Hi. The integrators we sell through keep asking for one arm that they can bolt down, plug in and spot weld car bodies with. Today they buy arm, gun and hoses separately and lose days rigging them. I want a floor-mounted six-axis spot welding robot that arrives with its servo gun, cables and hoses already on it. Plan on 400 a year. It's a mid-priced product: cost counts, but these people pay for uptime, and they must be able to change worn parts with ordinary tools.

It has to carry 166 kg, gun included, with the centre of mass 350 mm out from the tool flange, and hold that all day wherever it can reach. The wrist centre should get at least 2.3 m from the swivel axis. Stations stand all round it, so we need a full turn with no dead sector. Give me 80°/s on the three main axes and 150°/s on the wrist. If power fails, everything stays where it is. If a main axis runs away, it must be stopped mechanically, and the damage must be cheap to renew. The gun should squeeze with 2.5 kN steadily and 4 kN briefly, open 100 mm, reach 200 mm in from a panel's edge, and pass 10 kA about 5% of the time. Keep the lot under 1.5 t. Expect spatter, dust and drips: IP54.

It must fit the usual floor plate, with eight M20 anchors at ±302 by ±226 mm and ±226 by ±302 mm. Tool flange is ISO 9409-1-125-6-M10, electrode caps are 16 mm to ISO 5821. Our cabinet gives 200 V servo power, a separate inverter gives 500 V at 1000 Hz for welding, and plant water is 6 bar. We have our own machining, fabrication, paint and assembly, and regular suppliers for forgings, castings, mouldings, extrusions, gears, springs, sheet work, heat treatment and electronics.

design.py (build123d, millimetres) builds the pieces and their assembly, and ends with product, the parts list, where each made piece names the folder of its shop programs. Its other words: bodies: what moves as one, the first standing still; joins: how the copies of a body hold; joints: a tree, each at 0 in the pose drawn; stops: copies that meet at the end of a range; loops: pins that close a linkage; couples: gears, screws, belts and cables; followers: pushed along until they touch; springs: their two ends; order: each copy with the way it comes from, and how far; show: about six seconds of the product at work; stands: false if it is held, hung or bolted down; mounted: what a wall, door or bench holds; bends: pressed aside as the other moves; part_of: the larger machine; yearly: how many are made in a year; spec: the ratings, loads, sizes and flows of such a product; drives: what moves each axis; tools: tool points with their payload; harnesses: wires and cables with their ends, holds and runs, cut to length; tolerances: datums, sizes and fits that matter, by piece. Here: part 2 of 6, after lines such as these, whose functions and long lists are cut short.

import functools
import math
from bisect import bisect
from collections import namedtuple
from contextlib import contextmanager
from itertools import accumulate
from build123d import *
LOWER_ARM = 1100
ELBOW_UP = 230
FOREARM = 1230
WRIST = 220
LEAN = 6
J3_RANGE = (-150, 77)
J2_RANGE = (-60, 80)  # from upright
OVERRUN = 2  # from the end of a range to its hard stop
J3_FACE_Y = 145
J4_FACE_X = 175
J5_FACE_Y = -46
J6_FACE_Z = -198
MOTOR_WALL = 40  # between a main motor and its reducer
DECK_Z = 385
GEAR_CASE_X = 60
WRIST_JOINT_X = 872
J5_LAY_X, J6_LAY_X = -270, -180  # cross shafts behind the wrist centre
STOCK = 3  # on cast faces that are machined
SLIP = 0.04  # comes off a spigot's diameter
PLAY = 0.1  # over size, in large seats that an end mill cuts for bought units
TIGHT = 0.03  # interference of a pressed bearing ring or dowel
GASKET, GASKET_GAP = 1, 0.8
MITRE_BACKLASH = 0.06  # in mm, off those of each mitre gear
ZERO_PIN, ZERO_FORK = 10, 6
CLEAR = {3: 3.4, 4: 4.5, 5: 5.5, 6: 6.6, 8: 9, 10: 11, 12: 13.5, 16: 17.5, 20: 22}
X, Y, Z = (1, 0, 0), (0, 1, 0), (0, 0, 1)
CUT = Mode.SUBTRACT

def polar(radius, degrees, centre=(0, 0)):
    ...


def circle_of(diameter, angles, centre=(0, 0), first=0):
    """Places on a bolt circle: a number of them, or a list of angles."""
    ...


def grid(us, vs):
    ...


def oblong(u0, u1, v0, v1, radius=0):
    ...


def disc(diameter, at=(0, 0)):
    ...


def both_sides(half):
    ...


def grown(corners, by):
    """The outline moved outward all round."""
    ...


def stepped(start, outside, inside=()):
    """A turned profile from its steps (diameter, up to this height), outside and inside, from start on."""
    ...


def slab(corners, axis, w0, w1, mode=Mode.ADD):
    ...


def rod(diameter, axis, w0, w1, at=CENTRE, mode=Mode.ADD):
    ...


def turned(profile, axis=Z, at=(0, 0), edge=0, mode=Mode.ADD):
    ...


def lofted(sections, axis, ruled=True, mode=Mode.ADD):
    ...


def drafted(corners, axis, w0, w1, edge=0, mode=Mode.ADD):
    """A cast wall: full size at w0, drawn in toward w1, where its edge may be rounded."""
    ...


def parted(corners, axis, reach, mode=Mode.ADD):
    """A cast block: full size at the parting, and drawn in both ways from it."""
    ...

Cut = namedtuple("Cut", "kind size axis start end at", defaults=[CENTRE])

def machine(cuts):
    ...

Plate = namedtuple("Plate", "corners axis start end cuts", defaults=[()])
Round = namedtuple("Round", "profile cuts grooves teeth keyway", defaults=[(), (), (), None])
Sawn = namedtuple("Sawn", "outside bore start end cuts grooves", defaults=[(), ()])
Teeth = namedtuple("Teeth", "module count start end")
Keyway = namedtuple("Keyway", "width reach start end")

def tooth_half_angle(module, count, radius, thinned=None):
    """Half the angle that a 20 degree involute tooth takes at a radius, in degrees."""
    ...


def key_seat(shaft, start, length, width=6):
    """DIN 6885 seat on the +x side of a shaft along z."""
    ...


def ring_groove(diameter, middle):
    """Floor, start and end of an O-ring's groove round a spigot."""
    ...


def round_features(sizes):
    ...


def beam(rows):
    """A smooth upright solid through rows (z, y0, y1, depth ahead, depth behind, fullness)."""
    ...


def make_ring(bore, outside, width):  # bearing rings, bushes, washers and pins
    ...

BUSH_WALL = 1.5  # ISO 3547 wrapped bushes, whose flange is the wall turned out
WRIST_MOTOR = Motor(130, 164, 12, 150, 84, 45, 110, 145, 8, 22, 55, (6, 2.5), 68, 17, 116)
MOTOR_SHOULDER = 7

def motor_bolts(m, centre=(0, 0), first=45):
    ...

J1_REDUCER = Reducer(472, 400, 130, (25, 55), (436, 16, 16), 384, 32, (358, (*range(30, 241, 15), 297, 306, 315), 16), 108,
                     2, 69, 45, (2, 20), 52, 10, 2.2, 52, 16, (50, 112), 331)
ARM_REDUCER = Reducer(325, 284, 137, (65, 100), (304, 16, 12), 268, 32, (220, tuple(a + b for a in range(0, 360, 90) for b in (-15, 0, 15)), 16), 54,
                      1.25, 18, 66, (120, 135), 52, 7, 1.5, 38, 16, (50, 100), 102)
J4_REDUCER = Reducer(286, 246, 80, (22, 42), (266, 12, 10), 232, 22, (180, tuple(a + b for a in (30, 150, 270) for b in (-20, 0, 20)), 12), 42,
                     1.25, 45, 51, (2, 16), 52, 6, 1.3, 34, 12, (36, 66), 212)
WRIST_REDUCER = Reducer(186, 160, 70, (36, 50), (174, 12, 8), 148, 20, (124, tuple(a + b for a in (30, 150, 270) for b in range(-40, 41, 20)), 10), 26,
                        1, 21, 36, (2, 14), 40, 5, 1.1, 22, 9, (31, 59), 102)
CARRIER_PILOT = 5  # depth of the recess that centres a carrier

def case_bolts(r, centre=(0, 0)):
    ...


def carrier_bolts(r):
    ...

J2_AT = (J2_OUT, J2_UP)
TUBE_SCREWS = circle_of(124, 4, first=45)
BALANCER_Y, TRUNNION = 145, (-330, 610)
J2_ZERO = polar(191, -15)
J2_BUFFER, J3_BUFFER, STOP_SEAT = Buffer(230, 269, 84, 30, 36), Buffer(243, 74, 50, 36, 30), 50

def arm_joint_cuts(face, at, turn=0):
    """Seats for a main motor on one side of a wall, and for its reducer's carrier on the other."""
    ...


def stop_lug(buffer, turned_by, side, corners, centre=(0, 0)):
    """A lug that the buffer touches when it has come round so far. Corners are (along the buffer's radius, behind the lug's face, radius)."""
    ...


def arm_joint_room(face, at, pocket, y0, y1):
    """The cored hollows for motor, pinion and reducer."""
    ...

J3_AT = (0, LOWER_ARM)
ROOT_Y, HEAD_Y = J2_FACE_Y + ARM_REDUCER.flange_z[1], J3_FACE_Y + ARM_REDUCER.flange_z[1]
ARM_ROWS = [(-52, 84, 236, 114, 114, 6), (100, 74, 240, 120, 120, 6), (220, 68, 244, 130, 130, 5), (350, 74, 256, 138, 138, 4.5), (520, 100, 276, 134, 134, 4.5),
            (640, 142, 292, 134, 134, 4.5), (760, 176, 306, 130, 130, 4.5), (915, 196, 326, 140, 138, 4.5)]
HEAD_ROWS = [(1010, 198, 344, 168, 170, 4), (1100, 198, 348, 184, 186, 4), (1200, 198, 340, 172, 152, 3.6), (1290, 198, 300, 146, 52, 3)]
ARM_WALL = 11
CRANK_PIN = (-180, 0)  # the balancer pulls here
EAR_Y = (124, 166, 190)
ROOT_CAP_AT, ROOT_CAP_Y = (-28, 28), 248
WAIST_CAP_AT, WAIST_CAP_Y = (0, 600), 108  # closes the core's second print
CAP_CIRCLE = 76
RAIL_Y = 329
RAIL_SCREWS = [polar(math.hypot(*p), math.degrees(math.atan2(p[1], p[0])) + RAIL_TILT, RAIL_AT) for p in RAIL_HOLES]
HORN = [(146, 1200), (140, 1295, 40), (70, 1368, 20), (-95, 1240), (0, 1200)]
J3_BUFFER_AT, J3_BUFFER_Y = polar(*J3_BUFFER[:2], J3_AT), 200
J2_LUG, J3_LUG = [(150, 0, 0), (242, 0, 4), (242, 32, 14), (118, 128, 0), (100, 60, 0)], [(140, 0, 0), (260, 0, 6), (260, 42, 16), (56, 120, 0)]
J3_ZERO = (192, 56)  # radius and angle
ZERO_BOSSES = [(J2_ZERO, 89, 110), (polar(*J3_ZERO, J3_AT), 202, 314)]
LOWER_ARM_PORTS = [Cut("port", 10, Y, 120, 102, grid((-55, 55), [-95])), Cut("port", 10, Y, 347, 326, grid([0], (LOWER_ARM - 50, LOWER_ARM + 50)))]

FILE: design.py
LOWER_ARM_CUTS = [
    Cut("mill", 400, Y, ROOT_Y - STOCK, ROOT_Y),
    Cut("bore", ARM_REDUCER.body + PLAY, Y, ROOT_Y, ROOT_Y + 40),
    Cut("tap", 12, Y, ROOT_Y, ROOT_Y + 24, case_bolts(ARM_REDUCER)),
    Cut("mill", 330, Y, HEAD_Y - STOCK, HEAD_Y, [J3_AT]),
    Cut("bore", ARM_REDUCER.body + PLAY, Y, HEAD_Y, HEAD_Y + 40, [J3_AT]),
    Cut("tap", 12, Y, HEAD_Y, HEAD_Y + 24, case_bolts(ARM_REDUCER, J3_AT)),
    Cut("mill", 56, Y, J3_BUFFER_Y - STOCK, J3_BUFFER_Y, [J3_BUFFER_AT]),
    Cut("bore", J3_BUFFER.pin, Y, J3_BUFFER_Y, J3_BUFFER_Y + STOP_SEAT, [J3_BUFFER_AT]),
    Cut("tap", 8, Y, J3_BUFFER_Y + STOP_SEAT, J3_BUFFER_Y + STOP_SEAT + 18, [J3_BUFFER_AT]),
    *[Cut("mill", 26, Y, outer + STOCK, outer - 2, [at]) for at, _, outer in ZERO_BOSSES],
    *[Cut("ream", ZERO_PIN, Y, outer - 2, inner - 6, [at]) for at, inner, outer in ZERO_BOSSES],
    Cut("mill", 104, Y, WAIST_CAP_Y - STOCK, WAIST_CAP_Y, [WAIST_CAP_AT]),
    Cut("tap", 5, Y, WAIST_CAP_Y, WAIST_CAP_Y + 10, circle_of(CAP_CIRCLE, 4, WAIST_CAP_AT)),
    Cut("mill", 104, Y, ROOT_CAP_Y + STOCK, ROOT_CAP_Y, [ROOT_CAP_AT]),
    Cut("tap", 5, Y, ROOT_CAP_Y, ROOT_CAP_Y - 10, circle_of(CAP_CIRCLE, 4, ROOT_CAP_AT)),
    Cut("mill", 60, Y, RAIL_Y + STOCK, RAIL_Y, RAIL_SCREWS),
    Cut("tap", 10, Y, RAIL_Y, RAIL_Y - 20, RAIL_SCREWS),
    Cut("mill", 76, Y, EAR_Y[2] + STOCK, EAR_Y[2], [CRANK_PIN]),
    Cut("bore", 35, Y, EAR_Y[2], 104, [CRANK_PIN]),
    Cut("tap", 6, Y, EAR_Y[2], EAR_Y[2] - 14, circle_of(54, 4, CRANK_PIN, 45))]


@functools.cache
def lower_arm_skin():
    face = ROOT_Y - STOCK
    with BuildPart() as arm:
        add(beam(ARM_ROWS + HEAD_ROWS))
        turned([(0, face), (368, face), (368, 100, 14), (300, 119, 30), (0, 120)], Y)
        slab([(-150, 60), (178, 30), (172, 250, 6), (150, 256, 6), (138, 330, 20), (100, 400), (-100, 300)], Y, 63, 104)  # web
        slab([(60, 330), (122, 340), (116, 505, 6), (60, 520)], Y, 92, 130)  # pad
        for end, side in zip(J2_RANGE, (-1, 1)):
            slab(stop_lug(J2_BUFFER, end + side * OVERRUN, side, J2_LUG), Y, 62, 98)
        slab([(-112, -48, 15), (100, -48, 15), (100, 150, 60), (0, 225, 70), (-112, 150, 60)], Y, 170, 245)
        rod(98, Y, 230, ROOT_CAP_Y + STOCK, [ROOT_CAP_AT])
        ear = [(-100, -48), (-222, -42, 40), (-222, 42, 40), (-100, 90)]
        slab(ear, Y, 92, EAR_Y[0])
        slab(ear, Y, EAR_Y[1], EAR_Y[2] + STOCK)
        turned([(0, 195), (352, 195, 4), (352, 246, 10), (300, 290), (0, 290)], Y, J3_AT)
        lofted([(202, HORN), (262, HORN), (290, grown(HORN, -16))], Y)
        rod(46, Y, J3_BUFFER_Y - STOCK, 210, [J3_BUFFER_AT])
        for at, inner, outer in ZERO_BOSSES:
            rod(32, Y, inner + 1, outer, [at])
        slab(oblong(140, J2_ZERO[0], J2_ZERO[1] - 14, J2_ZERO[1] + 14), Y, 90, 108)  # carries the lower boss over the J2 buffer
        rod(98, Y, WAIST_CAP_Y - STOCK, 200, [WAIST_CAP_AT])
        for boss in RAIL_SCREWS:
            turned([(0, 212), (20, 212), (52, 255, 20), (44, RAIL_Y + STOCK), (0, RAIL_Y + STOCK)], Y, boss)
    return arm.part


@functools.cache
def lower_arm_rooms():
    """The beam's hollow with its two ways out, and the pockets of both reducers."""
    rows = [(max(z, ARM_ROWS[0][0] + ARM_WALL), y0 + ARM_WALL, y1 - ARM_WALL, front - ARM_WALL, rear - ARM_WALL, n)
            for z, y0, y1, front, rear, n in ARM_ROWS + HEAD_ROWS[:1]]
    with BuildPart() as rooms:
        add(beam(rows))
        rod(344, Y, 0, 116, mode=CUT)
        turned([(0, 150), (356, 150), (356, 252), (328, 256), (328, 278), (302, 292), (302, 360), (0, 360)], Y, J3_AT, mode=CUT)
        slab(oblong(-200, 200, 150, 360), Z, 976, LOWER_ARM, CUT)
        rod(60, Y, 200, 300, [ROOT_CAP_AT])
        rod(60, Y, 80, 220, [WAIST_CAP_AT])
        turned([(0, 20), (278, 20), (278, ROOT_Y + 44, 3), (0, ROOT_Y + 48)], Y)
        turned([(0, 160), (332, 160), (332, HEAD_Y - STOCK), (278, HEAD_Y - STOCK), (278, 298, 20), (204, 325, 30), (0, 334)], Y, J3_AT)
    return rooms.part


@functools.cache
def lower_arm_casting():
    with BuildPart() as arm:
        add(lower_arm_skin())
        add(lower_arm_rooms(), mode=CUT)
        slab([(28, 1284, 8), (124, 1246, 8), (124, 1288, 8), (100, 1306, 8), (36, 1306, 8)], Y, 190, 262, CUT)  # cores out the horn
    return arm.part


def make_lower_arm():
    with BuildPart() as arm:
        add(lower_arm_casting())
        machine(LOWER_ARM_CUTS + LOWER_ARM_PORTS)
    return arm.part


# ================================================================ elbow housing; its origin is on the J4 line, above J3
ELBOW_AT = (0, -ELBOW_UP)
DRUM_D, DRUM_SHEET = 324, 1.5
DRUM_X = (304, 720)
ELBOW_RING_D, ELBOW_RING_X = 321, 291
RING_NOTCH, RING_NOTCH_X, RING_CLAMP = (66, 136), 228, (-154, 0)  # the gun's services dive into the drum here
DRUM_POST_X, DRUM_POST_R, DRUM_POSTS = 690, 96, [(Z, 1), (Y, -1), (Z, -1)]
J4_MOTOR_AT, J5_MOTOR_AT = (-150, 0), (0, 150)
GEAR_CASE = [(122, -122, 122), (122, 62, 60), (72, 104, 14), (72, 222, 16), (-72, 222, 16), (-72, 104, 14), (-104, 75, 14), (-222, 72, 16),
             (-222, -72, 16), (-104, -75, 14), (-62, -122, 60)]
CASE_SCREWS = circle_of(230, (0, 35, 135, 235, 270))
CASE_DOWELS = circle_of(230, (18, 252))
OUTER_MOTOR_SCREWS = [p for at in (J4_MOTOR_AT, J5_MOTOR_AT) for p in motor_bolts(WRIST_MOTOR, at) if math.hypot(*p) > 150]
INNER_MOTOR_SCREWS = [p for at in (J4_MOTOR_AT, J5_MOTOR_AT) for p in motor_bolts(WRIST_MOTOR, at) if math.hypot(*p) < 150]
J4_WALL_X, J4_WASHER_X = 145, 147.5
HOOD_Z = 226
HOOD_SCREWS = grid((85, 135), (-48, 48))
NECK_RIB, NECK_RIB_Y = [(-30, -82), (-30, -74), (20, -70, 60), (64, 0, 60), (65, 8), (70, 8), (70, -92), (30, -84)], (128, 160)  # blends the web into the J3 drum
WEB_POCKET, WEB_POCKET_X, WEB_POCKET_DIP = [(0, 90), (44, 90), (40, 188, 17), (0, 188)], 118, 47  # cores out the middle of the web
VALVE_PAD_Z = -166
VALVE_PLATE_SCREWS = grid((185, 215), (-30, 30))
J4_ZERO, J4_ZERO_Y = [(235, -64)], (122, 154)  # on the forearm, and on the ring round it
ELBOW_PORTS = [Cut("port", 10, Y, -222, -204, [(110, 0)]), Cut("port", 10, Y, -72, -54, [(100, 150)])]
ELBOW_CUTS = [
    *arm_joint_cuts(J3_FACE_Y, ELBOW_AT, 45),
    Cut("ream", ZERO_PIN, Y, 182, 168, [polar(*J3_ZERO, ELBOW_AT)]),
    Cut("ream", ZERO_PIN, Y, J4_ZERO_Y[1], 128, J4_ZERO),
    Cut("tap", 6, X, ELBOW_RING_X, ELBOW_RING_X - 12, [RING_CLAMP]),
    Cut("mill", J4_REDUCER.body + 6, X, J4_FACE_X + CARRIER_PILOT + STOCK, J4_FACE_X + CARRIER_PILOT),
    Cut("bore", J4_REDUCER.cap + PLAY, X, J4_FACE_X + CARRIER_PILOT, J4_FACE_X),
    Cut("bore", 72 - TIGHT, X, J4_FACE_X, 159),  # bearings 6910
    Cut("drill", CLEAR[12], X, J4_FACE_X, J4_WALL_X - STOCK, carrier_bolts(J4_REDUCER)),
    Cut("mill", grown(GEAR_CASE, 3), X, GEAR_CASE_X - STOCK, GEAR_CASE_X + GASKET_GAP),
    Cut("mill", 110, X, 132, 135),
    Cut("bore", 72 - TIGHT, X, 135, 147),
    Cut("sink", 25, X, J4_WALL_X - 4, J4_WASHER_X, carrier_bolts(J4_REDUCER)),
    Cut("tap", 6, X, GEAR_CASE_X, GEAR_CASE_X + 18, CASE_SCREWS),
    Cut("tap", 8, X, GEAR_CASE_X, GEAR_CASE_X + 21, OUTER_MOTOR_SCREWS),
    Cut("ream", 6, X, GEAR_CASE_X, GEAR_CASE_X + 10, CASE_DOWELS),
    Cut("mill", oblong(50, 174, -90, 90, 11), Z, HOOD_Z + STOCK + 2, HOOD_Z),
    Cut("tap", 8, Z, HOOD_Z, HOOD_Z - 16, HOOD_SCREWS),
    Cut("mill", oblong(160, 242, -58, 58, 11), Z, VALVE_PAD_Z - STOCK, VALVE_PAD_Z),
    Cut("tap", 8, Z, VALVE_PAD_Z, VALVE_PAD_Z + 16, VALVE_PLATE_SCREWS)]


@functools.cache
def elbow_side_rooms():
    """The pinions' bores and the web's pocket, which open into the gear room."""
    with BuildPart() as pocket:
        turned(WEB_POCKET, Y, (WEB_POCKET_X, 0))
    with BuildPart() as rooms:
        rod(116, X, 50, J4_WALL_X - STOCK, [J4_MOTOR_AT, J5_MOTOR_AT])
        add(pocket.part, rotation=(-WEB_POCKET_DIP, 0, 0))
    return rooms.part


@functools.cache
def elbow_casting():
    with BuildPart() as elbow:
        slab(GEAR_CASE, X, GEAR_CASE_X - STOCK, 170)
        slab([(-70, 200), (70, 200), (70, HOOD_Z + STOCK), (0, HOOD_Z + STOCK + 2), (-70, HOOD_Z + STOCK)], X, GEAR_CASE_X + 4, 170)
        parted(oblong(0, 160, -300, 300), Y, 230, Mode.INTERSECT)
        turned([(0, 92), (236, 92), (ELBOW_RING_D, 160, 50), (ELBOW_RING_D, ELBOW_RING_X), (0, ELBOW_RING_X)], X)
        turned([(0, 60), (280, 60, 8), (320, 140, 60), (320, 190), (0, 190)], Y, ELBOW_AT)
        lofted([(62, [(64, -250, 3), (128, -262, 30), (170, -205, 60), (228, -188, 20), (228, 40, 20), (64, 90, 3)]),
                (182, [(64, -250, 3), (140, -262, 30), (160, -170, 60), (170, -100, 20), (140, -40, 20), (64, -10, 3)])], Y)
        slab(NECK_RIB, Y, *NECK_RIB_Y)
        turned(stepped(161, [(640, 200)], [(2 * J3_BUFFER.radius - J3_BUFFER.outside - 12, 200)]), Y, ELBOW_AT, mode=CUT)  # the J3 buffer's track
        for end, side in zip(J3_RANGE, (-1, 1)):
            slab(stop_lug(J3_BUFFER, LEAN + end + side * OVERRUN, side, J3_LUG, ELBOW_AT), Y, 132, 182)
        turned([(0, 120), (30, 120), (26, J4_ZERO_Y[1]), (0, J4_ZERO_Y[1])], Y, J4_ZERO[0])
        slab(oblong(172, 228, -44, 44, 8), Z, VALVE_PAD_Z - STOCK, -140)
        arm_joint_room(J3_FACE_Y, ELBOW_AT, 292, 40, 200)
        slab(oblong(-160, GEAR_CASE_X - STOCK, -160, 0), Y, 40, J3_FACE_Y - MOTOR_WALL - STOCK, CUT)  # lets the motor plate in
        turned([(0, 50), (216, 50), (216, J4_WALL_X - STOCK, 4), (98, J4_WALL_X - STOCK), (94, 132), (64, 132),
                (64, J4_FACE_X + CARRIER_PILOT + STOCK), (294, J4_FACE_X + CARRIER_PILOT + STOCK, 8), (296, ELBOW_RING_X + 10), (0, ELBOW_RING_X + 10)], X, mode=CUT)
        slab([(0, 0), *circle_of(2 * DRUM_D, RING_NOTCH)], X, RING_NOTCH_X, ELBOW_RING_X, CUT)
        add(elbow_side_rooms(), mode=CUT)
    return elbow.part


def make_elbow_housing():
    with BuildPart() as elbow:
        add(elbow_casting())
        machine(ELBOW_CUTS + ELBOW_PORTS)
    return elbow.part


# ================================================================ forearm
FOREARM_X, FOREARM_FLOOR_X = J4_FACE_X + J4_REDUCER.flange_z[1], J4_FACE_X + J4_REDUCER.length + 3
WRIST_FLANGE_D, WRIST_BORE = 236, 84
RING_FLOOR_X, TUBE_BEARING_X, TUBE_CAP_SCREWS = WRIST_JOINT_X - 10, WRIST_JOINT_X + 8, circle_of(67, 4, first=45)
WRIST_SCREW_ANGLES = [side * a for side in (1, -1) for a in (52, 67, 82, 98, 113, 128)]
WRIST_SCREWS = circle_of(206, WRIST_SCREW_ANGLES)
CONDUIT_PAD_Y, CONDUIT_CLAMP_X = 128, 845
FOREARM_CUTS = [
    Cut("mill", J4_REDUCER.flange + 24, X, FOREARM_X - STOCK, FOREARM_X),
    Cut("bore", J4_REDUCER.body + PLAY, X, FOREARM_X, FOREARM_FLOOR_X),
    Cut("bore", 52, X, FOREARM_FLOOR_X, FOREARM_FLOOR_X + 7),  # lip seal 38 x 52 x 7
    Cut("tap", 10, X, FOREARM_X, FOREARM_X + 23, case_bolts(J4_REDUCER)),
    Cut("mill", 290, X, WRIST_JOINT_X + STOCK, WRIST_JOINT_X),
    Cut("bore", WRIST_BORE, X, WRIST_JOINT_X, RING_FLOOR_X),
    Cut("tap", 4, X, RING_FLOOR_X, RING_FLOOR_X - 14, TUBE_CAP_SCREWS),
    Cut("tap", 10, X, WRIST_JOINT_X, WRIST_JOINT_X - 27, WRIST_SCREWS),
    Cut("mill", 16, Y, J4_ZERO_Y[0] + 11, J4_ZERO_Y[0], J4_ZERO),
    Cut("ream", ZERO_PIN, Y, J4_ZERO_Y[0], J4_ZERO_Y[0] - 9, J4_ZERO),
    Cut("mill", oblong(810, 885, -70, 70, 11), Y, CONDUIT_PAD_Y + STOCK, CONDUIT_PAD_Y),
    Cut("tap", 6, Y, CONDUIT_PAD_Y, CONDUIT_PAD_Y - 14, grid([CONDUIT_CLAMP_X], (-44, 44))),
    *[cut for axis, side in DRUM_POSTS for cut in (
        Cut("sink", 34, axis, side * (DRUM_POST_R + STOCK), side * DRUM_POST_R, [(DRUM_POST_X, 0)]),
        Cut("tap", 8, axis, side * DRUM_POST_R, side * (DRUM_POST_R - 17), [(DRUM_POST_X, 0)]))]]


@functools.cache
def forearm_skin():
    with BuildPart() as forearm:
        turned([(0, FOREARM_X - STOCK), (J4_REDUCER.flange, FOREARM_X - STOCK), (J4_REDUCER.flange, 252, 15), (250, 272, 20), (176, 292, 20), (156, 385, 200),
                (150, 800, 60), (180, 848, 8), (WRIST_FLANGE_D, 850, 3), (WRIST_FLANGE_D, WRIST_JOINT_X + STOCK), (0, WRIST_JOINT_X + STOCK)], X)
        slab(oblong(824, 868, -55, 55, 6), Y, 50, CONDUIT_PAD_Y + STOCK)
        for axis, side in DRUM_POSTS:
            turned([(0, 0), (60, 0), (26, side * (DRUM_POST_R + STOCK)), (0, side * (DRUM_POST_R + STOCK))], axis, (DRUM_POST_X, 0))
    return forearm.part


@functools.cache
def forearm_rooms():
    with BuildPart() as rooms:
        pocket, floor = J4_REDUCER.body - 2 * STOCK, FOREARM_FLOOR_X - STOCK
        turned([(0, 190), (pocket, 190), (pocket, floor), (44, floor), (44, 276), (150, 276, 8), (136, 385, 200), (130, 850, 12), (54, 850), (54, 910), (0, 910)], X)
    return rooms.part


@functools.cache
def forearm_casting():
    with BuildPart() as forearm:
        add(forearm_skin())
        add(forearm_rooms(), mode=CUT)
    return forearm.part


def make_forearm():
    with BuildPart() as forearm:
        add(forearm_casting())
        machine(FOREARM_CUTS)
    return forearm.part


# ================================================================ wrist body and its covers; their origin is the wrist centre
def keyhole(tail, half, radius):
    """The side view of a fork arm: a bar from x = tail, with a round head on the J5 axis."""
    slope = math.acos((half + 22) / (radius + 20))
    neck = (radius - half * math.cos(slope)) / math.sin(slope)
    return both_sides([(radius, radius, radius), (-radius * math.tan(slope / 2), radius, radius), (-neck, half, 20), (tail, half, half - 12)])


WRIST_BACK_X = WRIST_JOINT_X - FOREARM
RIGHT_ARM_Y, LEFT_ARM_Y = (-66, -100), (70, 104)
RIGHT_ARM, LEFT_ARM = keyhole(-336, 72, 114), keyhole(-252, 72, 94)
RIGHT_COVER_SCREWS = grid((-274, -198, -122), (-66, 66)) + circle_of(216, (-110, -65, -22, 22, 65, 110))
LEFT_COVER_SCREWS = grid((-200, -110), (-66, 66)) + circle_of(176, (-90, -30, 30, 90))
RIGHT_IDLERS, LEFT_IDLERS = [(-180, 0), (-90, 0)], [(-90, 0)]
BRIDGE_SCREWS = grid((-122, -160), (-22, 22))
BRIDGE_DOWELS, COVER_DOWELS = [(-106, -8), (-191, 24)], [(108, 0), (-236, 66)]
CARTRIDGE_D, CARTRIDGE_CIRCLE, CARTRIDGE_FLANGE, CARTRIDGE_SEAT, LONGER = 80, 92, 102, 64, 36
SHIM = 4  # under a cartridge's flange; it is ground to suit, and sets the mesh of a mitre pair
JOURNAL_Y, JOURNAL_SEAL_Y, JOURNAL_BEARING_Y = 55, 58, 67  # the bend housing's left journal runs in a bearing 6824
NOSE_X, NOSE_BEARING_X, NOSE_SCREWS = -122, -134, circle_of(56, 4, first=45)
J5_SEAT_Y = J5_FACE_Y - WRIST_REDUCER.flange_z[0]
WRIST_BODY_CUTS = [
    Cut("mill", 260, X, WRIST_BACK_X - STOCK, WRIST_BACK_X),
    Cut("bore", WRIST_BORE, X, WRIST_BACK_X, WRIST_BACK_X + 18),
    Cut("mill", 80, X, WRIST_BACK_X + 18, WRIST_BACK_X + 26),
    Cut("mill", 82, X, NOSE_X + STOCK, NOSE_X),
    Cut("bore", 44, X, NOSE_X, NOSE_BEARING_X),  # bearing 60/22, which locates the J6 shaft
    Cut("mill", 38, X, NOSE_BEARING_X, -141),
    Cut("tap", 4, X, NOSE_X, NOSE_X - 10, NOSE_SCREWS),
    Cut("drill", CLEAR[10], X, WRIST_BACK_X, WRIST_BACK_X + 15, WRIST_SCREWS),
    Cut("back", 80, X, WRIST_BACK_X + 14, WRIST_BACK_X + 22, circle_of(265, WRIST_SCREW_ANGLES)),
    Cut("mill", grown(RIGHT_ARM, 2), Y, -WRIST_FLANGE_D / 2 - 1, RIGHT_ARM_Y[1]),
    Cut("mill", 190, Y, RIGHT_ARM_Y[1], J5_SEAT_Y),
    Cut("bore", WRIST_REDUCER.body + PLAY, Y, J5_SEAT_Y, RIGHT_ARM_Y[0] + 1),
    Cut("bore", CARTRIDGE_D, Y, RIGHT_ARM_Y[1], -15, [(J5_LAY_X, 0)]),
    Cut("tap", 8, Y, J5_SEAT_Y, RIGHT_ARM_Y[0] + 3, case_bolts(WRIST_REDUCER)),
    Cut("tap", 5, Y, RIGHT_ARM_Y[1], RIGHT_ARM_Y[1] + 12, RIGHT_COVER_SCREWS + circle_of(CARTRIDGE_CIRCLE, 4, (J5_LAY_X, 0), 45)),
    Cut("tap", 6, Y, RIGHT_ARM_Y[1], RIGHT_ARM_Y[1] + 16, BRIDGE_SCREWS),
    Cut("ream", 6, Y, RIGHT_ARM_Y[1], RIGHT_ARM_Y[1] + 10, BRIDGE_DOWELS + COVER_DOWELS),
    Cut("mill", grown(LEFT_ARM, 4), Y, LEFT_ARM_Y[1] + STOCK, LEFT_ARM_Y[1]),
    Cut("mill", keyhole(-234, 54, 70), Y, LEFT_ARM_Y[1], 82),
    Cut("bore", 150, Y, LEFT_ARM_Y[1], JOURNAL_Y),
    Cut("mill", CARTRIDGE_FLANGE + 2, Y, 82, CARTRIDGE_SEAT, [(J6_LAY_X, 0)]),
    Cut("bore", CARTRIDGE_D, Y, CARTRIDGE_SEAT, 15, [(J6_LAY_X, 0)]),
    Cut("tap", 5, Y, LEFT_ARM_Y[1], LEFT_ARM_Y[1] - 12, LEFT_COVER_SCREWS),
    Cut("tap", 5, Y, CARTRIDGE_SEAT, CARTRIDGE_SEAT - 12, circle_of(CARTRIDGE_CIRCLE, 4, (J6_LAY_X, 0), 45)),
    Cut("ream", 12, Y, 82, 75, LEFT_IDLERS)]
WRIST_ZERO = Cut("ream", ZERO_FORK, Z, 114, 106, [(0, -78)])


@functools.cache
def wrist_body_casting():
    with BuildPart() as wrist:
        slab(RIGHT_ARM, Y, RIGHT_ARM_Y[0], RIGHT_ARM_Y[1] - STOCK)
        slab(oblong(WRIST_BACK_X, J5_LAY_X, -56, 56), Y, RIGHT_ARM_Y[0], RIGHT_ARM_Y[1] + 1)
        parted(oblong(-400, 200, -200, RIGHT_ARM_Y[0]), Z, 120, Mode.INTERSECT)
        for corners, inner, outer in ((LEFT_ARM, LEFT_ARM_Y[0], LEFT_ARM_Y[1] + STOCK), (disc(166), JOURNAL_Y + 2, 80)):
            with BuildPart():
                slab(corners, Y, inner, outer)
                parted(oblong(-400, 200, inner, 200), Z, 120, Mode.INTERSECT)
        with BuildPart():
            rod(WRIST_FLANGE_D, X, WRIST_BACK_X - STOCK, WRIST_BACK_X + 30)
            parted(oblong(-400, WRIST_BACK_X + 21, -200, 200), Z, 120, Mode.INTERSECT)
        turned([(0, WRIST_BACK_X + 17), (180, WRIST_BACK_X + 17), (140, -285, 60), (106, -190, 100), (104, -130, 14), (72, NOSE_X + STOCK, 4), (0, NOSE_X + STOCK)], X)
        lofted([(-72, oblong(-340, -185, -60, 60, 59)), (0, oblong(-340, -170, -50, 50, 49))], Y)
        lofted([(0, oblong(-340, -131, -49, 49, 48)), (74, oblong(-340, -120, -60, 60, 59)), (92, oblong(-340, -200, -40, 40, 39))], Y)
        turned([(0, -380), (78, -380), (78, WRIST_BACK_X + 24), (86, WRIST_BACK_X + 24), (86, -139, 6), (0, -139)], X, mode=CUT)
        rod(CARTRIDGE_D - 2 * STOCK, Y, -110, 0, [(J5_LAY_X, 0)], CUT)
        rod(CARTRIDGE_D - 2 * STOCK, Y, 0, 110, [(J6_LAY_X, 0)], CUT)
        rod(WRIST_REDUCER.body - 2 * STOCK, Y, -110, 0, mode=CUT)
        rod(150 - 2 * STOCK, Y, 0, 110, mode=CUT)
        rod(32, X, -145, -110, mode=CUT)
        slab(keyhole(-231, 51, 67), Y, 85, 110, CUT)
    return wrist.part


def make_wrist_body():
    with BuildPart() as wrist:
        add(wrist_body_casting())
        machine(WRIST_BODY_CUTS + [WRIST_ZERO])
    return wrist.part


COVER_RIM = 6
GUIDE_Y, GUIDE_SCREWS = 122, [(10, 0), (-120, 0)]
RIGHT_COVER_HOLLOW = [(RIGHT_ARM_Y[1] + STOCK, keyhole(-325, 55, 98)), (-106, keyhole(-324.5, 54.5, 96)), (-120, keyhole(-324, 54, 87)),
                      (-142, keyhole(-322, 52, 61)), (-148, keyhole(-316, 46, 51))]
# The right cover carries a bearing, so its rim seats on metal, and its gasket lies in a recess inside the screws
GASKET_RECESS = keyhole(-331.5, 61.5, 103.5)
INPUT_BEARING_Y, WAVE_ROOM = -146, 1.6

RIGHT_COVER_CUTS = [
    Cut("mill", grown(RIGHT_ARM, 4), Y, RIGHT_ARM_Y[1] + STOCK, RIGHT_ARM_Y[1]),
    Cut("mill", GASKET_RECESS, Y, RIGHT_ARM_Y[1], RIGHT_ARM_Y[1] - GASKET_GAP),
    Cut("mill", 50, Y, -136, -139),
    Cut("sink", 32, Y, -136, -140 - GASKET_GAP, RIGHT_IDLERS),
    Cut("bore", 32, Y, -139, INPUT_BEARING_Y - WAVE_ROOM),  # bearing 6804 floats here on a wave washer
    Cut("ream", 12, Y, -140, -147, RIGHT_IDLERS),
    Cut("ream", 6, Y, RIGHT_ARM_Y[1], RIGHT_ARM_Y[1] - COVER_RIM - 1, COVER_DOWELS),
    Cut("drill", CLEAR[5], Y, RIGHT_ARM_Y[1], RIGHT_ARM_Y[1] - COVER_RIM - 1, RIGHT_COVER_SCREWS)]
LEFT_COVER_CUTS = [
    Cut("mill", grown(LEFT_ARM, 4), Y, LEFT_ARM_Y[1] - STOCK, LEFT_ARM_Y[1] + GASKET_GAP),
    Cut("ream", 12, Y, LEFT_ARM_Y[1], 111, LEFT_IDLERS),
    Cut("drill", CLEAR[5], Y, LEFT_ARM_Y[1], LEFT_ARM_Y[1] + COVER_RIM + 1, LEFT_COVER_SCREWS),
    Cut("tap", 6, Y, 113, GUIDE_Y + 2, GUIDE_SCREWS)]
RIGHT_COVER_PORT, LEFT_COVER_PORT = Cut("port", 10, Y, -154, -139, [(-135, 25)]), Cut("port", 10, Y, GUIDE_Y, 110, [(15, 45)])


@functools.cache
def right_cover_casting():
    face = RIGHT_ARM_Y[1]
    with BuildPart() as cover:
        drafted(RIGHT_ARM, Y, face + STOCK, face - COVER_RIM)
        lofted([(face - COVER_RIM, keyhole(-330, 60, 102)), (-124, keyhole(-329, 59, 92)), (-146, keyhole(-327, 57, 66)), (-154, keyhole(-319, 49, 54))], Y)
        lofted(RIGHT_COVER_HOLLOW, Y, mode=CUT)
        for at, size in [((0, 0), 44), *[(p, 24) for p in RIGHT_IDLERS]]:
            turned([(0, -150), (size + 3, -150), (size, -136), (0, -136)], Y, at)
        turned([(0, -150), (24, -150), (22, -142), (0, -142)], Y, RIGHT_COVER_PORT.at[0])
    return cover.part


def make_right_wrist_cover():
    with BuildPart() as cover:
        add(right_cover_casting())
        machine(RIGHT_COVER_CUTS + [RIGHT_COVER_PORT])
    return cover.part


@functools.cache
def left_cover_casting():
    face = LEFT_ARM_Y[1]
    with BuildPart() as cover:
        drafted(LEFT_ARM, Y, face - STOCK, face + COVER_RIM)
        drafted(keyhole(-240, 60, 82), Y, face + COVER_RIM, GUIDE_Y, edge=6)
        drafted(keyhole(-233, 53, 75), Y, face - STOCK, 113, edge=3, mode=CUT)
        turned([(0, face - STOCK), (24, face - STOCK), (27, 115), (0, 115)], Y, LEFT_IDLERS[0])
    return cover.part


def make_left_wrist_cover():
    with BuildPart() as cover:
        add(left_cover_casting())
        machine(LEFT_COVER_CUTS + [LEFT_COVER_PORT])
    return cover.part


# ================================================================ bend housing; its origin is the wrist centre
BEND_SCREWS = circle_of(WRIST_REDUCER.carrier_bolts[0], (-30, -10, 10, *range(50, 131, 20), 170, 190, 210))  # the J6 cartridge passes where the other four would stand
BEND_DOWELS = circle_of(WRIST_REDUCER.carrier_bolts[0], (30, 150))
JOURNAL_SCREWS = circle_of(CARTRIDGE_CIRCLE, 8, first=22.5)
BEND_NECK = [(-120, 84, -62, 67, 60), (-98, 68, -60, 60, 55), (-87, 62, -52, 53, 49), (-14, 47, -45, 50, 36)]  # z, half width, y from and to, radius
BEND_FLANGE_Y = -30
J6_SEAT_Z = J6_FACE_Z + WRIST_REDUCER.flange_z[1]
BEND_PORTS = [Cut("port", 10, Z, 52.5, 38, [(0, 10)]), Cut("port", 10, X, -81, -50, [(0, -112)])]
BEND_HOUSING_CUTS = [
    Cut("mill", 190, Y, J5_FACE_Y - CARRIER_PILOT - 3 * STOCK, J5_FACE_Y - CARRIER_PILOT),
    Cut("bore", WRIST_REDUCER.cap + PLAY, Y, J5_FACE_Y - CARRIER_PILOT, J5_FACE_Y),
    Cut("mill", 96, Y, J5_FACE_Y, J5_FACE_Y + 0.5),  # so that the carrier bears on its rim
    Cut("drill", CLEAR[10], Y, J5_FACE_Y, BEND_FLANGE_Y + 1, BEND_SCREWS),
    Cut("ream", 10, Y, J5_FACE_Y, BEND_FLANGE_Y + 3, BEND_DOWELS),
    Cut("mill", 116, Y, JOURNAL_Y + STOCK, JOURNAL_Y),
    Cut("bore", CARTRIDGE_D, Y, JOURNAL_Y, 20),
    Cut("sink", 17, Y, BEND_FLANGE_Y + 3, BEND_FLANGE_Y - 1, BEND_SCREWS),
    Cut("tap", 5, Y, JOURNAL_Y, JOURNAL_Y - 14, JOURNAL_SCREWS),
    Cut("mill", 200, Z, J6_SEAT_Z - STOCK, J6_SEAT_Z),
    Cut("bore", WRIST_REDUCER.body + PLAY, Z, J6_SEAT_Z, -126),
    Cut("tap", 8, Z, J6_SEAT_Z, J6_SEAT_Z + 14, case_bolts(WRIST_REDUCER)),
    Cut("mill", CARTRIDGE_FLANGE + 2, Z, -126, -CARTRIDGE_SEAT - LONGER),
    Cut("bore", CARTRIDGE_D, Z, -CARTRIDGE_SEAT - LONGER, -22),
    Cut("tap", 5, Z, -CARTRIDGE_SEAT - LONGER, -90, circle_of(CARTRIDGE_CIRCLE, 4, first=45))]
BEND_ZEROS = [Cut("ream", ZERO_FORK, Z, 94, 86, [(0, -45)]), Cut("ream", ZERO_FORK, X, -96, -88, [(0, -139)])]


@functools.cache
def bend_housing_casting():
    with BuildPart() as bend:
        turned([(0, -60), (188, -60), (188, -38, 4), (140, BEND_FLANGE_Y + 4), (0, BEND_FLANGE_Y + 4)], Y)
        parted(oblong(J5_FACE_Y - CARRIER_PILOT - STOCK - 2, BEND_FLANGE_Y + 2.5, -120, 120), X, 100, Mode.INTERSECT)
        rod(105, Y, -40, JOURNAL_Y + STOCK)
        turned([(0, -112), (170, -118, 6), (192, -128, 6), (192, -151), (0, -151)])  # its shoulder clears the fork by 3 at both ends of J5
        lofted([(z, [(0, y0), (half, y0 + 2, radius), (half, y1 - 2, radius), (0, y1), (-half, y1 - 2, radius), (-half, y0 + 2, radius)]) for z, half, y0, y1, radius in BEND_NECK], Z)
        for side in (1, -1):  # flutes for the lowest screws
            slab([(side * 44.5, -41, 9), (side * 44.5, -21, 9), (side * 70, -19), (side * 70, -43)], Y, BEND_FLANGE_Y + 1.5, 60, CUT)
        turned([(0, BEND_PORTS[1].start), (18, BEND_PORTS[1].start), (20, -60), (0, -60)], X, BEND_PORTS[1].at[0])
        turned([(0, -38), (83, -38, 16), (83, 40), (74, 44), (74, 80), (0, 80)], Y, mode=CUT)
        turned([(0, 0), (72, 0), (72, -103), (98, -103), (98, -129), (154, -129), (154, -170), (0, -170)], mode=CUT)
    return bend.part


def make_bend_housing():
    with BuildPart() as bend:
        add(bend_housing_casting())
        machine(BEND_HOUSING_CUTS + BEND_PORTS + BEND_ZEROS)
    return bend.part


# ================================================================ balancer; z runs from the trunnions toward the lower arm
BARREL_Z, BARREL_BORE, BARREL_BOSS = (-250, 265), 248, 154
Spring = namedtuple("Spring", "outside wire coils")
SPRING_GRADE = "51CrV4, 1600 MPa"  # hot-coiled, tempered, shot-peened and preset, with ground ends; the middle spring is left-handed
OUTER_SPRING, MIDDLE_SPRING, INNER_SPRING = Spring(240, 25, 7), Spring(184, 20, 9.5), Spring(138, 15, 13)
SPRING_SEAT, SPRING_FITTED, SPRING_FREE = 228, 457, 595
LID_SCREWS = circle_of(268, 8, first=22.5)
BARREL_CUTS = [
    Cut("mill", 310, Z, BARREL_Z[0] - STOCK, BARREL_Z[0]),
    Cut("tap", 8, Z, BARREL_Z[0], BARREL_Z[0] + 16, LID_SCREWS),
    Cut("mill", 110, Z, BARREL_Z[1] + STOCK, BARREL_Z[1]),
    Cut("bore", 44, Z, BARREL_Z[1], 208),
    *[cut for side in (1, -1) for cut in (Cut("mill", 100, Y, side * (BARREL_BOSS + STOCK), side * BARREL_BOSS),
                                          Cut("bore", 55 - TIGHT, Y, side * BARREL_BOSS, side * (BARREL_BOSS - 20)),
                                          Cut("mill", 46, Y, side * (BARREL_BOSS - 20), side * (BARREL_BOSS - 24)))]]


@functools.cache
def barrel_skin():
    back, front = BARREL_Z[0] - STOCK, BARREL_Z[1] + STOCK
    with BuildPart() as barrel:
        turned([(0, back), (288, back), (288, -222, 6), (272, -210, 10), (272, SPRING_SEAT + 13, 20), (90, SPRING_SEAT + 20, 10), (80, front), (0, front)])
        turned([(0, -BARREL_BOSS - STOCK), (84, -BARREL_BOSS - STOCK), (130, 0), (84, BARREL_BOSS + STOCK), (0, BARREL_BOSS + STOCK)], Y)
    return barrel.part


@functools.cache
def barrel_rooms():
    with BuildPart() as rooms:
        turned([(0, -310), (BARREL_BORE, -310), (BARREL_BORE, SPRING_SEAT, 4), (72, SPRING_SEAT, 6), (66, 214), (38, 214), (38, 310), (0, 310)])
    return rooms.part


@functools.cache
def barrel_casting():
    with BuildPart() as barrel:
        add(barrel_skin())
        add(barrel_rooms(), mode=CUT)
    return barrel.part


def make_balancer_barrel():
    with BuildPart() as barrel:
        add(barrel_casting())
        machine(BARREL_CUTS)
    return barrel.part


# ================================================================ J1 to J3 drive pieces
J1_TEETH = (2, 30, 140)  # module, pinion, centre gear
CENTRE_GEAR = Round(stepped(231, [(120, 247), (130, 249), (142, 269), (130, 292), (284, 316), (130, 320), (120 + TIGHT, 336)], [(104, 336)]),
                    teeth=[Teeth(J1_REDUCER.module, J1_REDUCER.sun, 249, 269), Teeth(J1_TEETH[0], J1_TEETH[2], 292, 316)])
J1_PINION = Round(stepped(MOTOR_SHOULDER, [(50, 67), (64, 95)], [(35, 95)]), teeth=[Teeth(*J1_TEETH[:2], 67, 95)], keyway=Keyway(10, 20.8, MOTOR_SHOULDER, 95))
ARM_PINION = Round(stepped(MOTOR_SHOULDER, [(50, 96), (26, 142), (19, 159), (25, 176)], [(35, 86), (8.5, 176)]),
                   teeth=[Teeth(ARM_REDUCER.module, ARM_REDUCER.sun, 159, 176)], keyway=Keyway(10, 20.8, MOTOR_SHOULDER, 80))
CABLE_TUBE = Round(stepped(112, [(100 - SLIP, DECK_Z), (140, DECK_Z + 8)], [(95, 132), (92, DECK_Z - 12), (95, DECK_Z + 8)]),
                   [Cut("drill", CLEAR[6], Z, DECK_Z + 8, DECK_Z, TUBE_SCREWS)], [ring_groove(100, DECK_Z - 22)])
BELL_MOUTH = Round([(95.1, 0), (95.1, 20), (92, 20), (87, 17), (84, 12), (84, 8), (87, 3), (92, 0)])  # at each end of the tube, for the bundles to slide on
END_WASHER = Plate(disc(44), Z, 0, 3, [Cut("drill", CLEAR[8], Z, 3, 0)])
STOP_PIN_SINK = 12
J2_STOP_PIN, J3_STOP_PIN = (Round(stepped(-STOP_SEAT, [(b.pin - SLIP, b.height)], [(CLEAR[8], b.height - STOP_PIN_SINK), (15, b.height)])) for b in (J2_BUFFER, J3_BUFFER))

# ================================================================ balancer pieces
ROD_SLACK = 4  # off the robot, the eye comes back so far and rests on the barrel's nose, which keeps the springs captive
ROD_START_Z, ROD_END_Z = -200, BARREL_Z[1] + ROD_SLACK
EYE_LOCK = [(0, ROD_END_Z + 18)]
PISTON_Z = SPRING_SEAT - SPRING_FITTED
PIN_SCREWS = circle_of(54, 4, first=45)
CRANK_PIN_AT = polar(math.hypot(*CRANK_PIN), 180 + LEAN, J2_AT)
PIN_REACH = math.dist(CRANK_PIN_AT, TRUNNION)
BALANCER_ROD = Round(stepped(ROD_START_Z - 45, [(20, ROD_START_Z - 6), (16, ROD_START_Z), (40 - SLIP, ROD_END_Z), (16, ROD_END_Z + 6), (20, ROD_END_Z + 32)]))
SPRING_DISC = Round(stepped(PISTON_Z - 16, [(BARREL_BORE - 4, PISTON_Z), (INNER_SPRING.outside - 2 * INNER_SPRING.wire - 3, PISTON_Z + 8), (100, ROD_START_Z + 6)],
                            [(50, ROD_START_Z - 20), (20.5, ROD_START_Z), (40, ROD_START_Z + 6)]))
ROD_EYE = Plate([(-24, ROD_END_Z), (24, ROD_END_Z), (24, 395, 40), (42, 425, 30), (42, 495, 42), (-42, 495, 42), (-42, 425, 30), (-24, 395, 40)], Y, -20, 20,
                [Cut("bore", 55 - TIGHT, Y, 20, -10, [(0, PIN_REACH)]), Cut("mill", 48, Y, -10, -21, [(0, PIN_REACH)]),
                 Cut("tap", 8, Y, 20, 6, EYE_LOCK), Cut("tap", 20, Z, ROD_END_Z, ROD_END_Z + 37)])
LID_Z = BARREL_Z[0] - 3
BALANCER_LID = Plate(disc(288), Z, LID_Z, BARREL_Z[0], [Cut("drill", CLEAR[8], Z, LID_Z, BARREL_Z[0], LID_SCREWS), Cut("drill", 6, Z, LID_Z, BARREL_Z[0])])  # a vented cover, without load


def coil(spring):
    return make_ring(spring.outside - 2 * spring.wire, spring.outside, SPRING_FITTED)


def make_outer_spring():
    return coil(OUTER_SPRING)


def make_middle_spring():
    return coil(MIDDLE_SPRING)


def make_inner_spring():
    return coil(INNER_SPRING)


def balancer_pin(length, steps):
    return Round(stepped(-length, [*steps, (68, 8)]), [Cut("drill", CLEAR[6], Z, 8, 0, PIN_SCREWS)])


TRUNNION_PIN, CRANK_PIN_SIZES = balancer_pin(53, [(35 - 0.02, -28.2), (40 - 0.02, 0)]), balancer_pin(85, [(35 - 0.02, 0)])

# ================================================================ wrist drive behind the elbow
J4_TEETH, J5_TEETH = (2, 47, 103), (2, 52, 98)  # module, pinion, wheel
MOTOR_PLATE_X = GEAR_CASE_X - 20
J6_MOTOR_X = -37
MOTOR_PLATE = Plate(GEAR_CASE, X, MOTOR_PLATE_X, GEAR_CASE_X, [
    Cut("bore", WRIST_MOTOR.pilot + PLAY, X, GEAR_CASE_X, MOTOR_PLATE_X, [J4_MOTOR_AT, J5_MOTOR_AT]),
    Cut("bore", 55, X, GEAR_CASE_X, MOTOR_PLATE_X + 6),  # the J5 tube's rear bearing 6907 floats here
    Cut("drill", CLEAR[6], X, GEAR_CASE_X, MOTOR_PLATE_X, CASE_SCREWS),
    Cut("drill", CLEAR[8], X, GEAR_CASE_X, MOTOR_PLATE_X, OUTER_MOTOR_SCREWS),
    Cut("ream", 6, X, GEAR_CASE_X, GEAR_CASE_X - 11, CASE_DOWELS),
    Cut("bore", WRIST_MOTOR.pilot + PLAY, X, MOTOR_PLATE_X, MOTOR_PLATE_X + 7),
    Cut("tap", 8, X, MOTOR_PLATE_X, MOTOR_PLATE_X + 15, INNER_MOTOR_SCREWS + motor_bolts(WRIST_MOTOR))])
MOTOR_SPACER = Round(stepped(J6_MOTOR_X, [(162, MOTOR_PLATE_X), (WRIST_MOTOR.pilot - SLIP, MOTOR_PLATE_X + 6.8)], [(WRIST_MOTOR.pilot + PLAY, J6_MOTOR_X + 6), (98, MOTOR_PLATE_X + 6.8)]),
                     [Cut("drill", CLEAR[8], Z, J6_MOTOR_X, MOTOR_PLATE_X, motor_bolts(WRIST_MOTOR))], [ring_groove(WRIST_MOTOR.pilot, MOTOR_PLATE_X + 3)])


def gasket(corners, axis, face, way, *openings):
    """It lies on a housing's face; the cover squeezes it to GASKET_GAP. An opening is a size, with its places if it is round."""
    start, end = sorted((face, face + way * GASKET))
    return Plate(corners, axis, start, end, [Cut("mill", size, axis, start, end, *at) for size, *at in openings])


GEAR_CASE_GASKET = gasket(GEAR_CASE, X, GEAR_CASE_X + GASKET_GAP, -1, [176], (116, [J4_MOTOR_AT, J5_MOTOR_AT]), (CLEAR[6], CASE_SCREWS + CASE_DOWELS), (CLEAR[8], OUTER_MOTOR_SCREWS))
RIGHT_COVER_GASKET = gasket(grown(GASKET_RECESS, -0.2), Y, RIGHT_ARM_Y[1], -1, [keyhole(-325, 55, 97)])
LEFT_COVER_GASKET = gasket(LEFT_ARM, Y, LEFT_ARM_Y[1], 1, [keyhole(-234, 54, 76)], (CLEAR[5], LEFT_COVER_SCREWS))


def wrist_pinion(module, count, end):
    return Round(stepped(MOTOR_SHOULDER, [(40, end - 20), (module * (count + 2), end)], [(22, end)]),
                 teeth=[Teeth(module, count, end - 20, end)], keyway=Keyway(6, 13.8, MOTOR_SHOULDER, end))


J4_PINION, J5_PINION = wrist_pinion(*J4_TEETH[:2], 86), wrist_pinion(*J5_TEETH[:2], 56)
J4_WHEEL = Round(stepped(107, [(210, 125), (72, 131), (56, 135)], [(50, 135)]), [Cut("drill", 25, Z, 107, 125, circle_of(135, 6))],
                 teeth=[Teeth(J4_TEETH[0], J4_TEETH[2], 107, 125)], keyway=Keyway(6, 27.8, 107, 135))
J5_WHEEL = Round(stepped(GEAR_CASE_X, [(41, 63), (56, 77), (200, 95)], [(35, 95)]), [Cut("drill", 25, Z, 95, 77, circle_of(135, 6))],
                 teeth=[Teeth(J5_TEETH[0], J5_TEETH[2], 77, 95)], keyway=Keyway(6, 20.1, GEAR_CASE_X, 95))
J4_SUN = Round(stepped(100, [(50, 171), (53, 177), (58.75, 191)], [(40, 191)]), [key_seat(50, 111, 20)], [(47, 104.85, 107)],
               [Teeth(J4_REDUCER.module, J4_REDUCER.sun, 177, 191)])
# The two long shafts are measured backward from the apex of their mitre gears.
J5_APEX, J6_APEX = FOREARM + J5_LAY_X, FOREARM + J6_LAY_X
TUBE_KEYS, SHAFT_KEYS = (44, J5_APEX - 90), (33, J6_APEX - 44)
DRIVE_TUBE = Round(stepped(25, [(35, 80), (38, J5_APEX - 95), (35.01, J5_APEX - 50)], [(28, 37), (24, J5_APEX - 62), (28, J5_APEX - 50)]),
                   [key_seat(35, at, 20) for at in TUBE_KEYS], [(33, 28.4, 30)])
TUBE_TRACK = (J5_APEX - FOREARM_FLOOR_X - 14, J5_APEX - FOREARM_FLOOR_X + 6)  # hardened and plunge-ground to h11 under the lip seal (DIN 3760)
SHAFT_BEARING = J6_LAY_X - NOSE_BEARING_X
SHAFT_CLIPS = (56, 28.7, SHAFT_BEARING, SHAFT_BEARING - 13.3)  # a circlip on each side of the gear and of the bearing
DRIVE_SHAFT = Sawn(22, 0, SHAFT_BEARING - 16, J6_APEX - 20, [key_seat(22, at, 20) for at in SHAFT_KEYS], [(21, at, at + 1.3) for at in SHAFT_CLIPS])
COUPLING_SCREWS = grid([0], (28, 44))  # both on the motor's shaft; the drive shaft's keyed end slides in the coupling as the forearm warms
COUPLING = Round(stepped(17, [(40, 83)], [(22, 83)]), [Cut("tap", 6, X, -20, -8, COUPLING_SCREWS)], keyway=Keyway(6, 13.8, 17, 83))
NOSE_CAP = Plate(disc(66), Z, NOSE_X, NOSE_X + 8, [Cut("mill", 38, Z, NOSE_X, NOSE_X + 5), Cut("drill", CLEAR[4], Z, NOSE_X, NOSE_X + 8, NOSE_SCREWS)])
# The cap clamps the J5 tube's front bearing in the centring ring, and both to the forearm.
CENTRING_RING = Round(stepped(RING_FLOOR_X, [(WRIST_BORE - SLIP, TUBE_BEARING_X + 9.8)], [(50, TUBE_BEARING_X), (55, TUBE_BEARING_X + 9.8)]),
                      [Cut("drill", CLEAR[4], Z, TUBE_BEARING_X + 9.8, RING_FLOOR_X, TUBE_CAP_SCREWS)], [ring_groove(WRIST_BORE, WRIST_JOINT_X + 9)])
BEARING_CAP = Plate(disc(78), Z, 0, 3, [Cut("sink", 50, Z, 3, 0), Cut("drill", CLEAR[4], Z, 3, 0, TUBE_CAP_SCREWS)])


# ================================================================ wrist gearing; a mitre gear's origin is its apex
MITRE_MODULE, MITRE_COUNT = 4, 18
MITRE_HEAD = [(44.4, 30), (56.2, 24.1), (77.6, 33.2), (60, 42)]
MITRE_RECESS = [(0, 36), (20, 36), (20, 30)]
SPUR_MODULE, SPUR_COUNT = 2.5, 36
BEARING_1, BEARING_2, SPUR_KEY = 46, 66, 78.5


def mitre_shaft(longer):
    end = 109 + longer
    return Round([*MITRE_RECESS, *MITRE_HEAD, (31, 42), (31, BEARING_1), (25, BEARING_1), (25, end), (0, end)],
                 [key_seat(25, SPUR_KEY + longer, 20, 8)], [(22.6, end - 13, end - 9.5)])


SHORT_MITRE_SHAFT, LONG_MITRE_SHAFT = mitre_shaft(0), mitre_shaft(LONGER)
J6_INPUT_SHAFT = Round([*MITRE_RECESS, *MITRE_HEAD, *stepped(42, [(31, BEARING_1), (25, 124), (24, 168), (18, 184), (23, 196)])[:-1]],
                       grooves=[(22.6, 111.5, 114.5)], teeth=[Teeth(WRIST_REDUCER.module, WRIST_REDUCER.sun, 184, 196)])
J5_MITRE_GEAR = Round([(35, 30), *MITRE_HEAD, (52, 42), (52, 65), (44, 65), (44, 69), (41, 69), (41, 70), (35, 70)], keyway=Keyway(6, 20.1, 30, 70))
J6_MITRE_GEAR = Round([(22, 30), *MITRE_HEAD, (40, 42), (40, 56), (22, 56)], keyway=Keyway(6, 13.8, 30, 56))
SPUR_GEAR = Round(stepped(78, [(35, 84), (95, 100)], [(25, 100)]), teeth=[Teeth(SPUR_MODULE, SPUR_COUNT, 84, 100)], keyway=Keyway(8, 15.8, 78, 100))
IDLER_GEAR = Round(stepped(84, [(95, 100)], [(37, 87), (42 - TIGHT, 100)]), teeth=[Teeth(SPUR_MODULE, SPUR_COUNT, 84, 100)])
IDLER_PIN = Round(stepped(75.5, [(12.03, 82), (25, 87), (20, 104.3), (12 - 2 * SLIP, 110)]), grooves=[(19, 99, 100.3)])
BRIDGE_Y = -82 - LONGER
IDLER_BRIDGE = Plate(both_sides([(-81, 13, 10), (-98, 13, 12), (-112, 34, 10), (-200, 34, 14)]), Y, BRIDGE_Y, RIGHT_ARM_Y[1],
                     [Cut("ream", 12, Y, BRIDGE_Y, RIGHT_ARM_Y[1] + 1, RIGHT_IDLERS), Cut("drill", CLEAR[6], Y, BRIDGE_Y, RIGHT_ARM_Y[1], BRIDGE_SCREWS),
                      Cut("sink", 11, Y, BRIDGE_Y, BRIDGE_Y + 7, BRIDGE_SCREWS), Cut("ream", 6, Y, BRIDGE_Y, RIGHT_ARM_Y[1] + 1, BRIDGE_DOWELS)])
J5_INPUT_GEAR = Round(stepped(-100, [(20.01, -93), (24, -90), (95, -74), (28, -70), (25, -62), (24, -30), (18, -14), (23, -2)]),
                      teeth=[Teeth(SPUR_MODULE, SPUR_COUNT, -90, -74), Teeth(WRIST_REDUCER.module, WRIST_REDUCER.sun, -14, -2)])


def cartridge(longer):
    flange = CARTRIDGE_SEAT + SHIM + longer
    return Round(stepped(BEARING_1, [(CARTRIDGE_D - SLIP, flange), (CARTRIDGE_FLANGE, flange + 8), (60, flange + 10)], bearing_seats(longer)),
                 [Cut("drill", CLEAR[5], Z, flange + 8, flange, circle_of(CARTRIDGE_CIRCLE, 4, first=45))])


def bearing_seats(longer):
    return [(47 - TIGHT, BEARING_1 + 12), (41, BEARING_2 + longer), (47 - TIGHT, BEARING_2 + longer + 12)]


SHORT_CARTRIDGE, LONG_CARTRIDGE = cartridge(0), cartridge(LONGER)
JOURNAL_CARTRIDGE = Round(stepped(JOURNAL_Y - 12, [(CARTRIDGE_D - SLIP, JOURNAL_Y), (130, JOURNAL_BEARING_Y), (120 + TIGHT, JOURNAL_BEARING_Y + 16)], [*bearing_seats(0), (106, JOURNAL_BEARING_Y + 16)]),
                          [Cut("drill", CLEAR[5], Z, BEARING_2 + 12, JOURNAL_Y, JOURNAL_SCREWS)], [ring_groove(CARTRIDGE_D, JOURNAL_Y - 6)])
SHORT_SPACER, LONG_SPACER = (Round(stepped(BEARING_1 + 12, [(31, BEARING_2 + longer)], [(25.2, BEARING_2 + longer)])) for longer in (0, LONGER))
MESH_SHIM = Plate(disc(CARTRIDGE_FLANGE), Z, 0, SHIM, [Cut("sink", CARTRIDGE_D + 0.5, Z, SHIM, 0), Cut("drill", CLEAR[5], Z, SHIM, -1, circle_of(CARTRIDGE_CIRCLE, 4, first=45))])


def mitre_gap():
    """Three arcs round one tooth gap, on a plane square to the pitch cone at its heel."""
    cone, virtual = MITRE_MODULE * MITRE_COUNT / math.sqrt(2), MITRE_COUNT * math.sqrt(2)
    middle = 180 / MITRE_COUNT
    way = Vector(*polar(1, middle), 1).normalized()

    def spot(radius, side):
        across_axis = radius / math.sqrt(2)
        p = Vector(*polar(across_axis, middle + side * (middle - tooth_half_angle(MITRE_MODULE, virtual, radius, MITRE_BACKLASH) * math.sqrt(2))), MITRE_MODULE * MITRE_COUNT - across_axis)
        return p * (cone / p.dot(way))
    base, tip, root = cone * math.cos(math.radians(20)), cone + 1.2 * MITRE_MODULE, cone - 1.28 * MITRE_MODULE
    return [Edge.make_three_point_arc(spot(tip, -1), spot(cone, -1), spot(base, -1)), Edge.make_three_point_arc(spot(base, -1), spot(root, 0), spot(base, 1)),
            Edge.make_three_point_arc(spot(base, 1), spot(cone, 1), spot(tip, 1))]


def mitre_piece(sizes):
    flanks = mitre_gap()
    section = Face(Wire([*flanks, Edge.make_line(flanks[-1] @ 1, flanks[0] @ 0)]))
    gap = loft([scale(section, size, about=(0, 0, 0)) for size in (0.72, 1.05)])
    with BuildPart() as gear:
        round_features(sizes)
        with PolarLocations(0, MITRE_COUNT):
            add(gap, mode=CUT)
    return gear.part


# ================================================================ tool flange, ISO 9409-1-125-6-M10, and the cable spool
TOOL_SCREWS = circle_of(125, 6, first=30)
FLANGE_SCREWS = circle_of(WRIST_REDUCER.carrier_bolts[0], [side * a for side in (1, -1) for a in (50, 70, 110, 130)])
TOOL_DOWEL = circle_of(125, [0])
TOOL_PILOT, TOOL_RIM = 80, 160 - 0.03  # H7, h8
SPOOL_Z = (-WRIST - 15, -330)
GUN_TOP_Z = SPOOL_Z[1] - 15
EYE_AT, EYE_Y, EYE_WIDTH = (123, -285), -30, 40
EYE_SCREWS, EYE_CAP_SCREWS = grid((84, 102), [EYE_Y]), circle_of(70, 2, (EYE_Y, EYE_AT[1]), 90)
CONDUIT_D = 51.2  # inside its clamps, which squeeze the 52 mm conduit
TOOL_FLANGE = Round(stepped(-WRIST, [(TOOL_RIM, J6_FACE_Z + CARRIER_PILOT)], [(TOOL_PILOT, -WRIST + 8), (0, J6_FACE_Z), (WRIST_REDUCER.cap + PLAY, J6_FACE_Z + CARRIER_PILOT)]),
                    [Cut("sink", 17, Z, -WRIST, -WRIST + 11, FLANGE_SCREWS), Cut("drill", CLEAR[10], Z, -WRIST + 11, J6_FACE_Z, FLANGE_SCREWS),
                     Cut("tap", 10, Z, -WRIST, -WRIST + 20, TOOL_SCREWS), Cut("ream", 10, Z, -WRIST, -WRIST + 10, TOOL_DOWEL), Cut("ream", ZERO_FORK, X, -80, -72, [(0, 14 - WRIST)])])
SPOOL_CHEEK = Plate([(-108, -108, 108), (60, -108, 108), (174, -50, 14), (174, 0, 30), (75, 108, 108), (-108, 108, 108)], Z, 0, 15,
                    [Cut("bore", TOOL_PILOT + PLAY, Z, 15, 0), Cut("drill", CLEAR[10], Z, 15, 0, TOOL_SCREWS + TOOL_DOWEL), Cut("drill", CLEAR[6], Z, 15, 0, EYE_SCREWS)])
# The core's spigots and pins pass the cheeks, and locate the gun on the flange. The clamped faces are left bare
SPOOL_CORE = Round(stepped(GUN_TOP_Z - 6, [(TOOL_PILOT - SLIP, SPOOL_Z[1]), (146, SPOOL_Z[0]), (TOOL_PILOT - SLIP, 6 - WRIST)], [(68, 6 - WRIST)]),
                   [Cut("drill", CLEAR[10], Z, *SPOOL_Z, TOOL_SCREWS), *[Cut("ream", 10, Z, z, z + way * 16, TOOL_DOWEL) for z, way in zip(SPOOL_Z, (-1, 1))]])


def eye_half(back, low, high, corner, cuts):
    """Half of the split clamp in which the conduit ends."""
    (x, z), r = EYE_AT, CONDUIT_D / 2
    floor = x + math.copysign(r, back - x)
    return Plate([(back, low, corner), (x, low), (x, z - r), (floor, z - r, r), (floor, z + r, r), (x, z + r), (x, high), (back, high, corner)],
                 Y, EYE_Y - EYE_WIDTH / 2, EYE_Y + EYE_WIDTH / 2, cuts)


EYE_CAP_X = 160
SPOOL_EYE = eye_half(76, SPOOL_Z[1], SPOOL_Z[0], 0, [*[Cut("tap", 6, Z, z, z + way * 14, EYE_SCREWS) for z, way in zip(SPOOL_Z, (-1, 1))],
                                                     Cut("tap", 6, X, EYE_AT[0], EYE_AT[0] - 14, EYE_CAP_SCREWS)])
EYE_CAP = eye_half(EYE_CAP_X, EYE_AT[1] - 43, EYE_AT[1] + 43, 2, [Cut("drill", CLEAR[6], X, EYE_CAP_X, EYE_AT[0], EYE_CAP_SCREWS)])


def tool_face(face, way, pin_holes):
    """ISO 9409-1: the pin holes are placed from the face and its pilot."""
    return {"datums": [[0, 50, face], [0, TOOL_PILOT / 2, face + 3 * way]], "features": [{"at": [*TOOL_DOWEL[0], z], "size": "H7", "position": 0.03} for z in pin_holes]}


# ================================================================ gun frame, measured from the wrist centre
PIVOT, ANCHOR = (156, -852), (-40, -735)
TIP = (454, -62)  # from the pivot, closed
HOLDER_HALF, LEVER_Y = 25, (27, 42)
CHEEK_GAP = LEVER_Y[1] + BUSH_WALL + 0.25
GUN_SIDE_Y = (-115, -90)
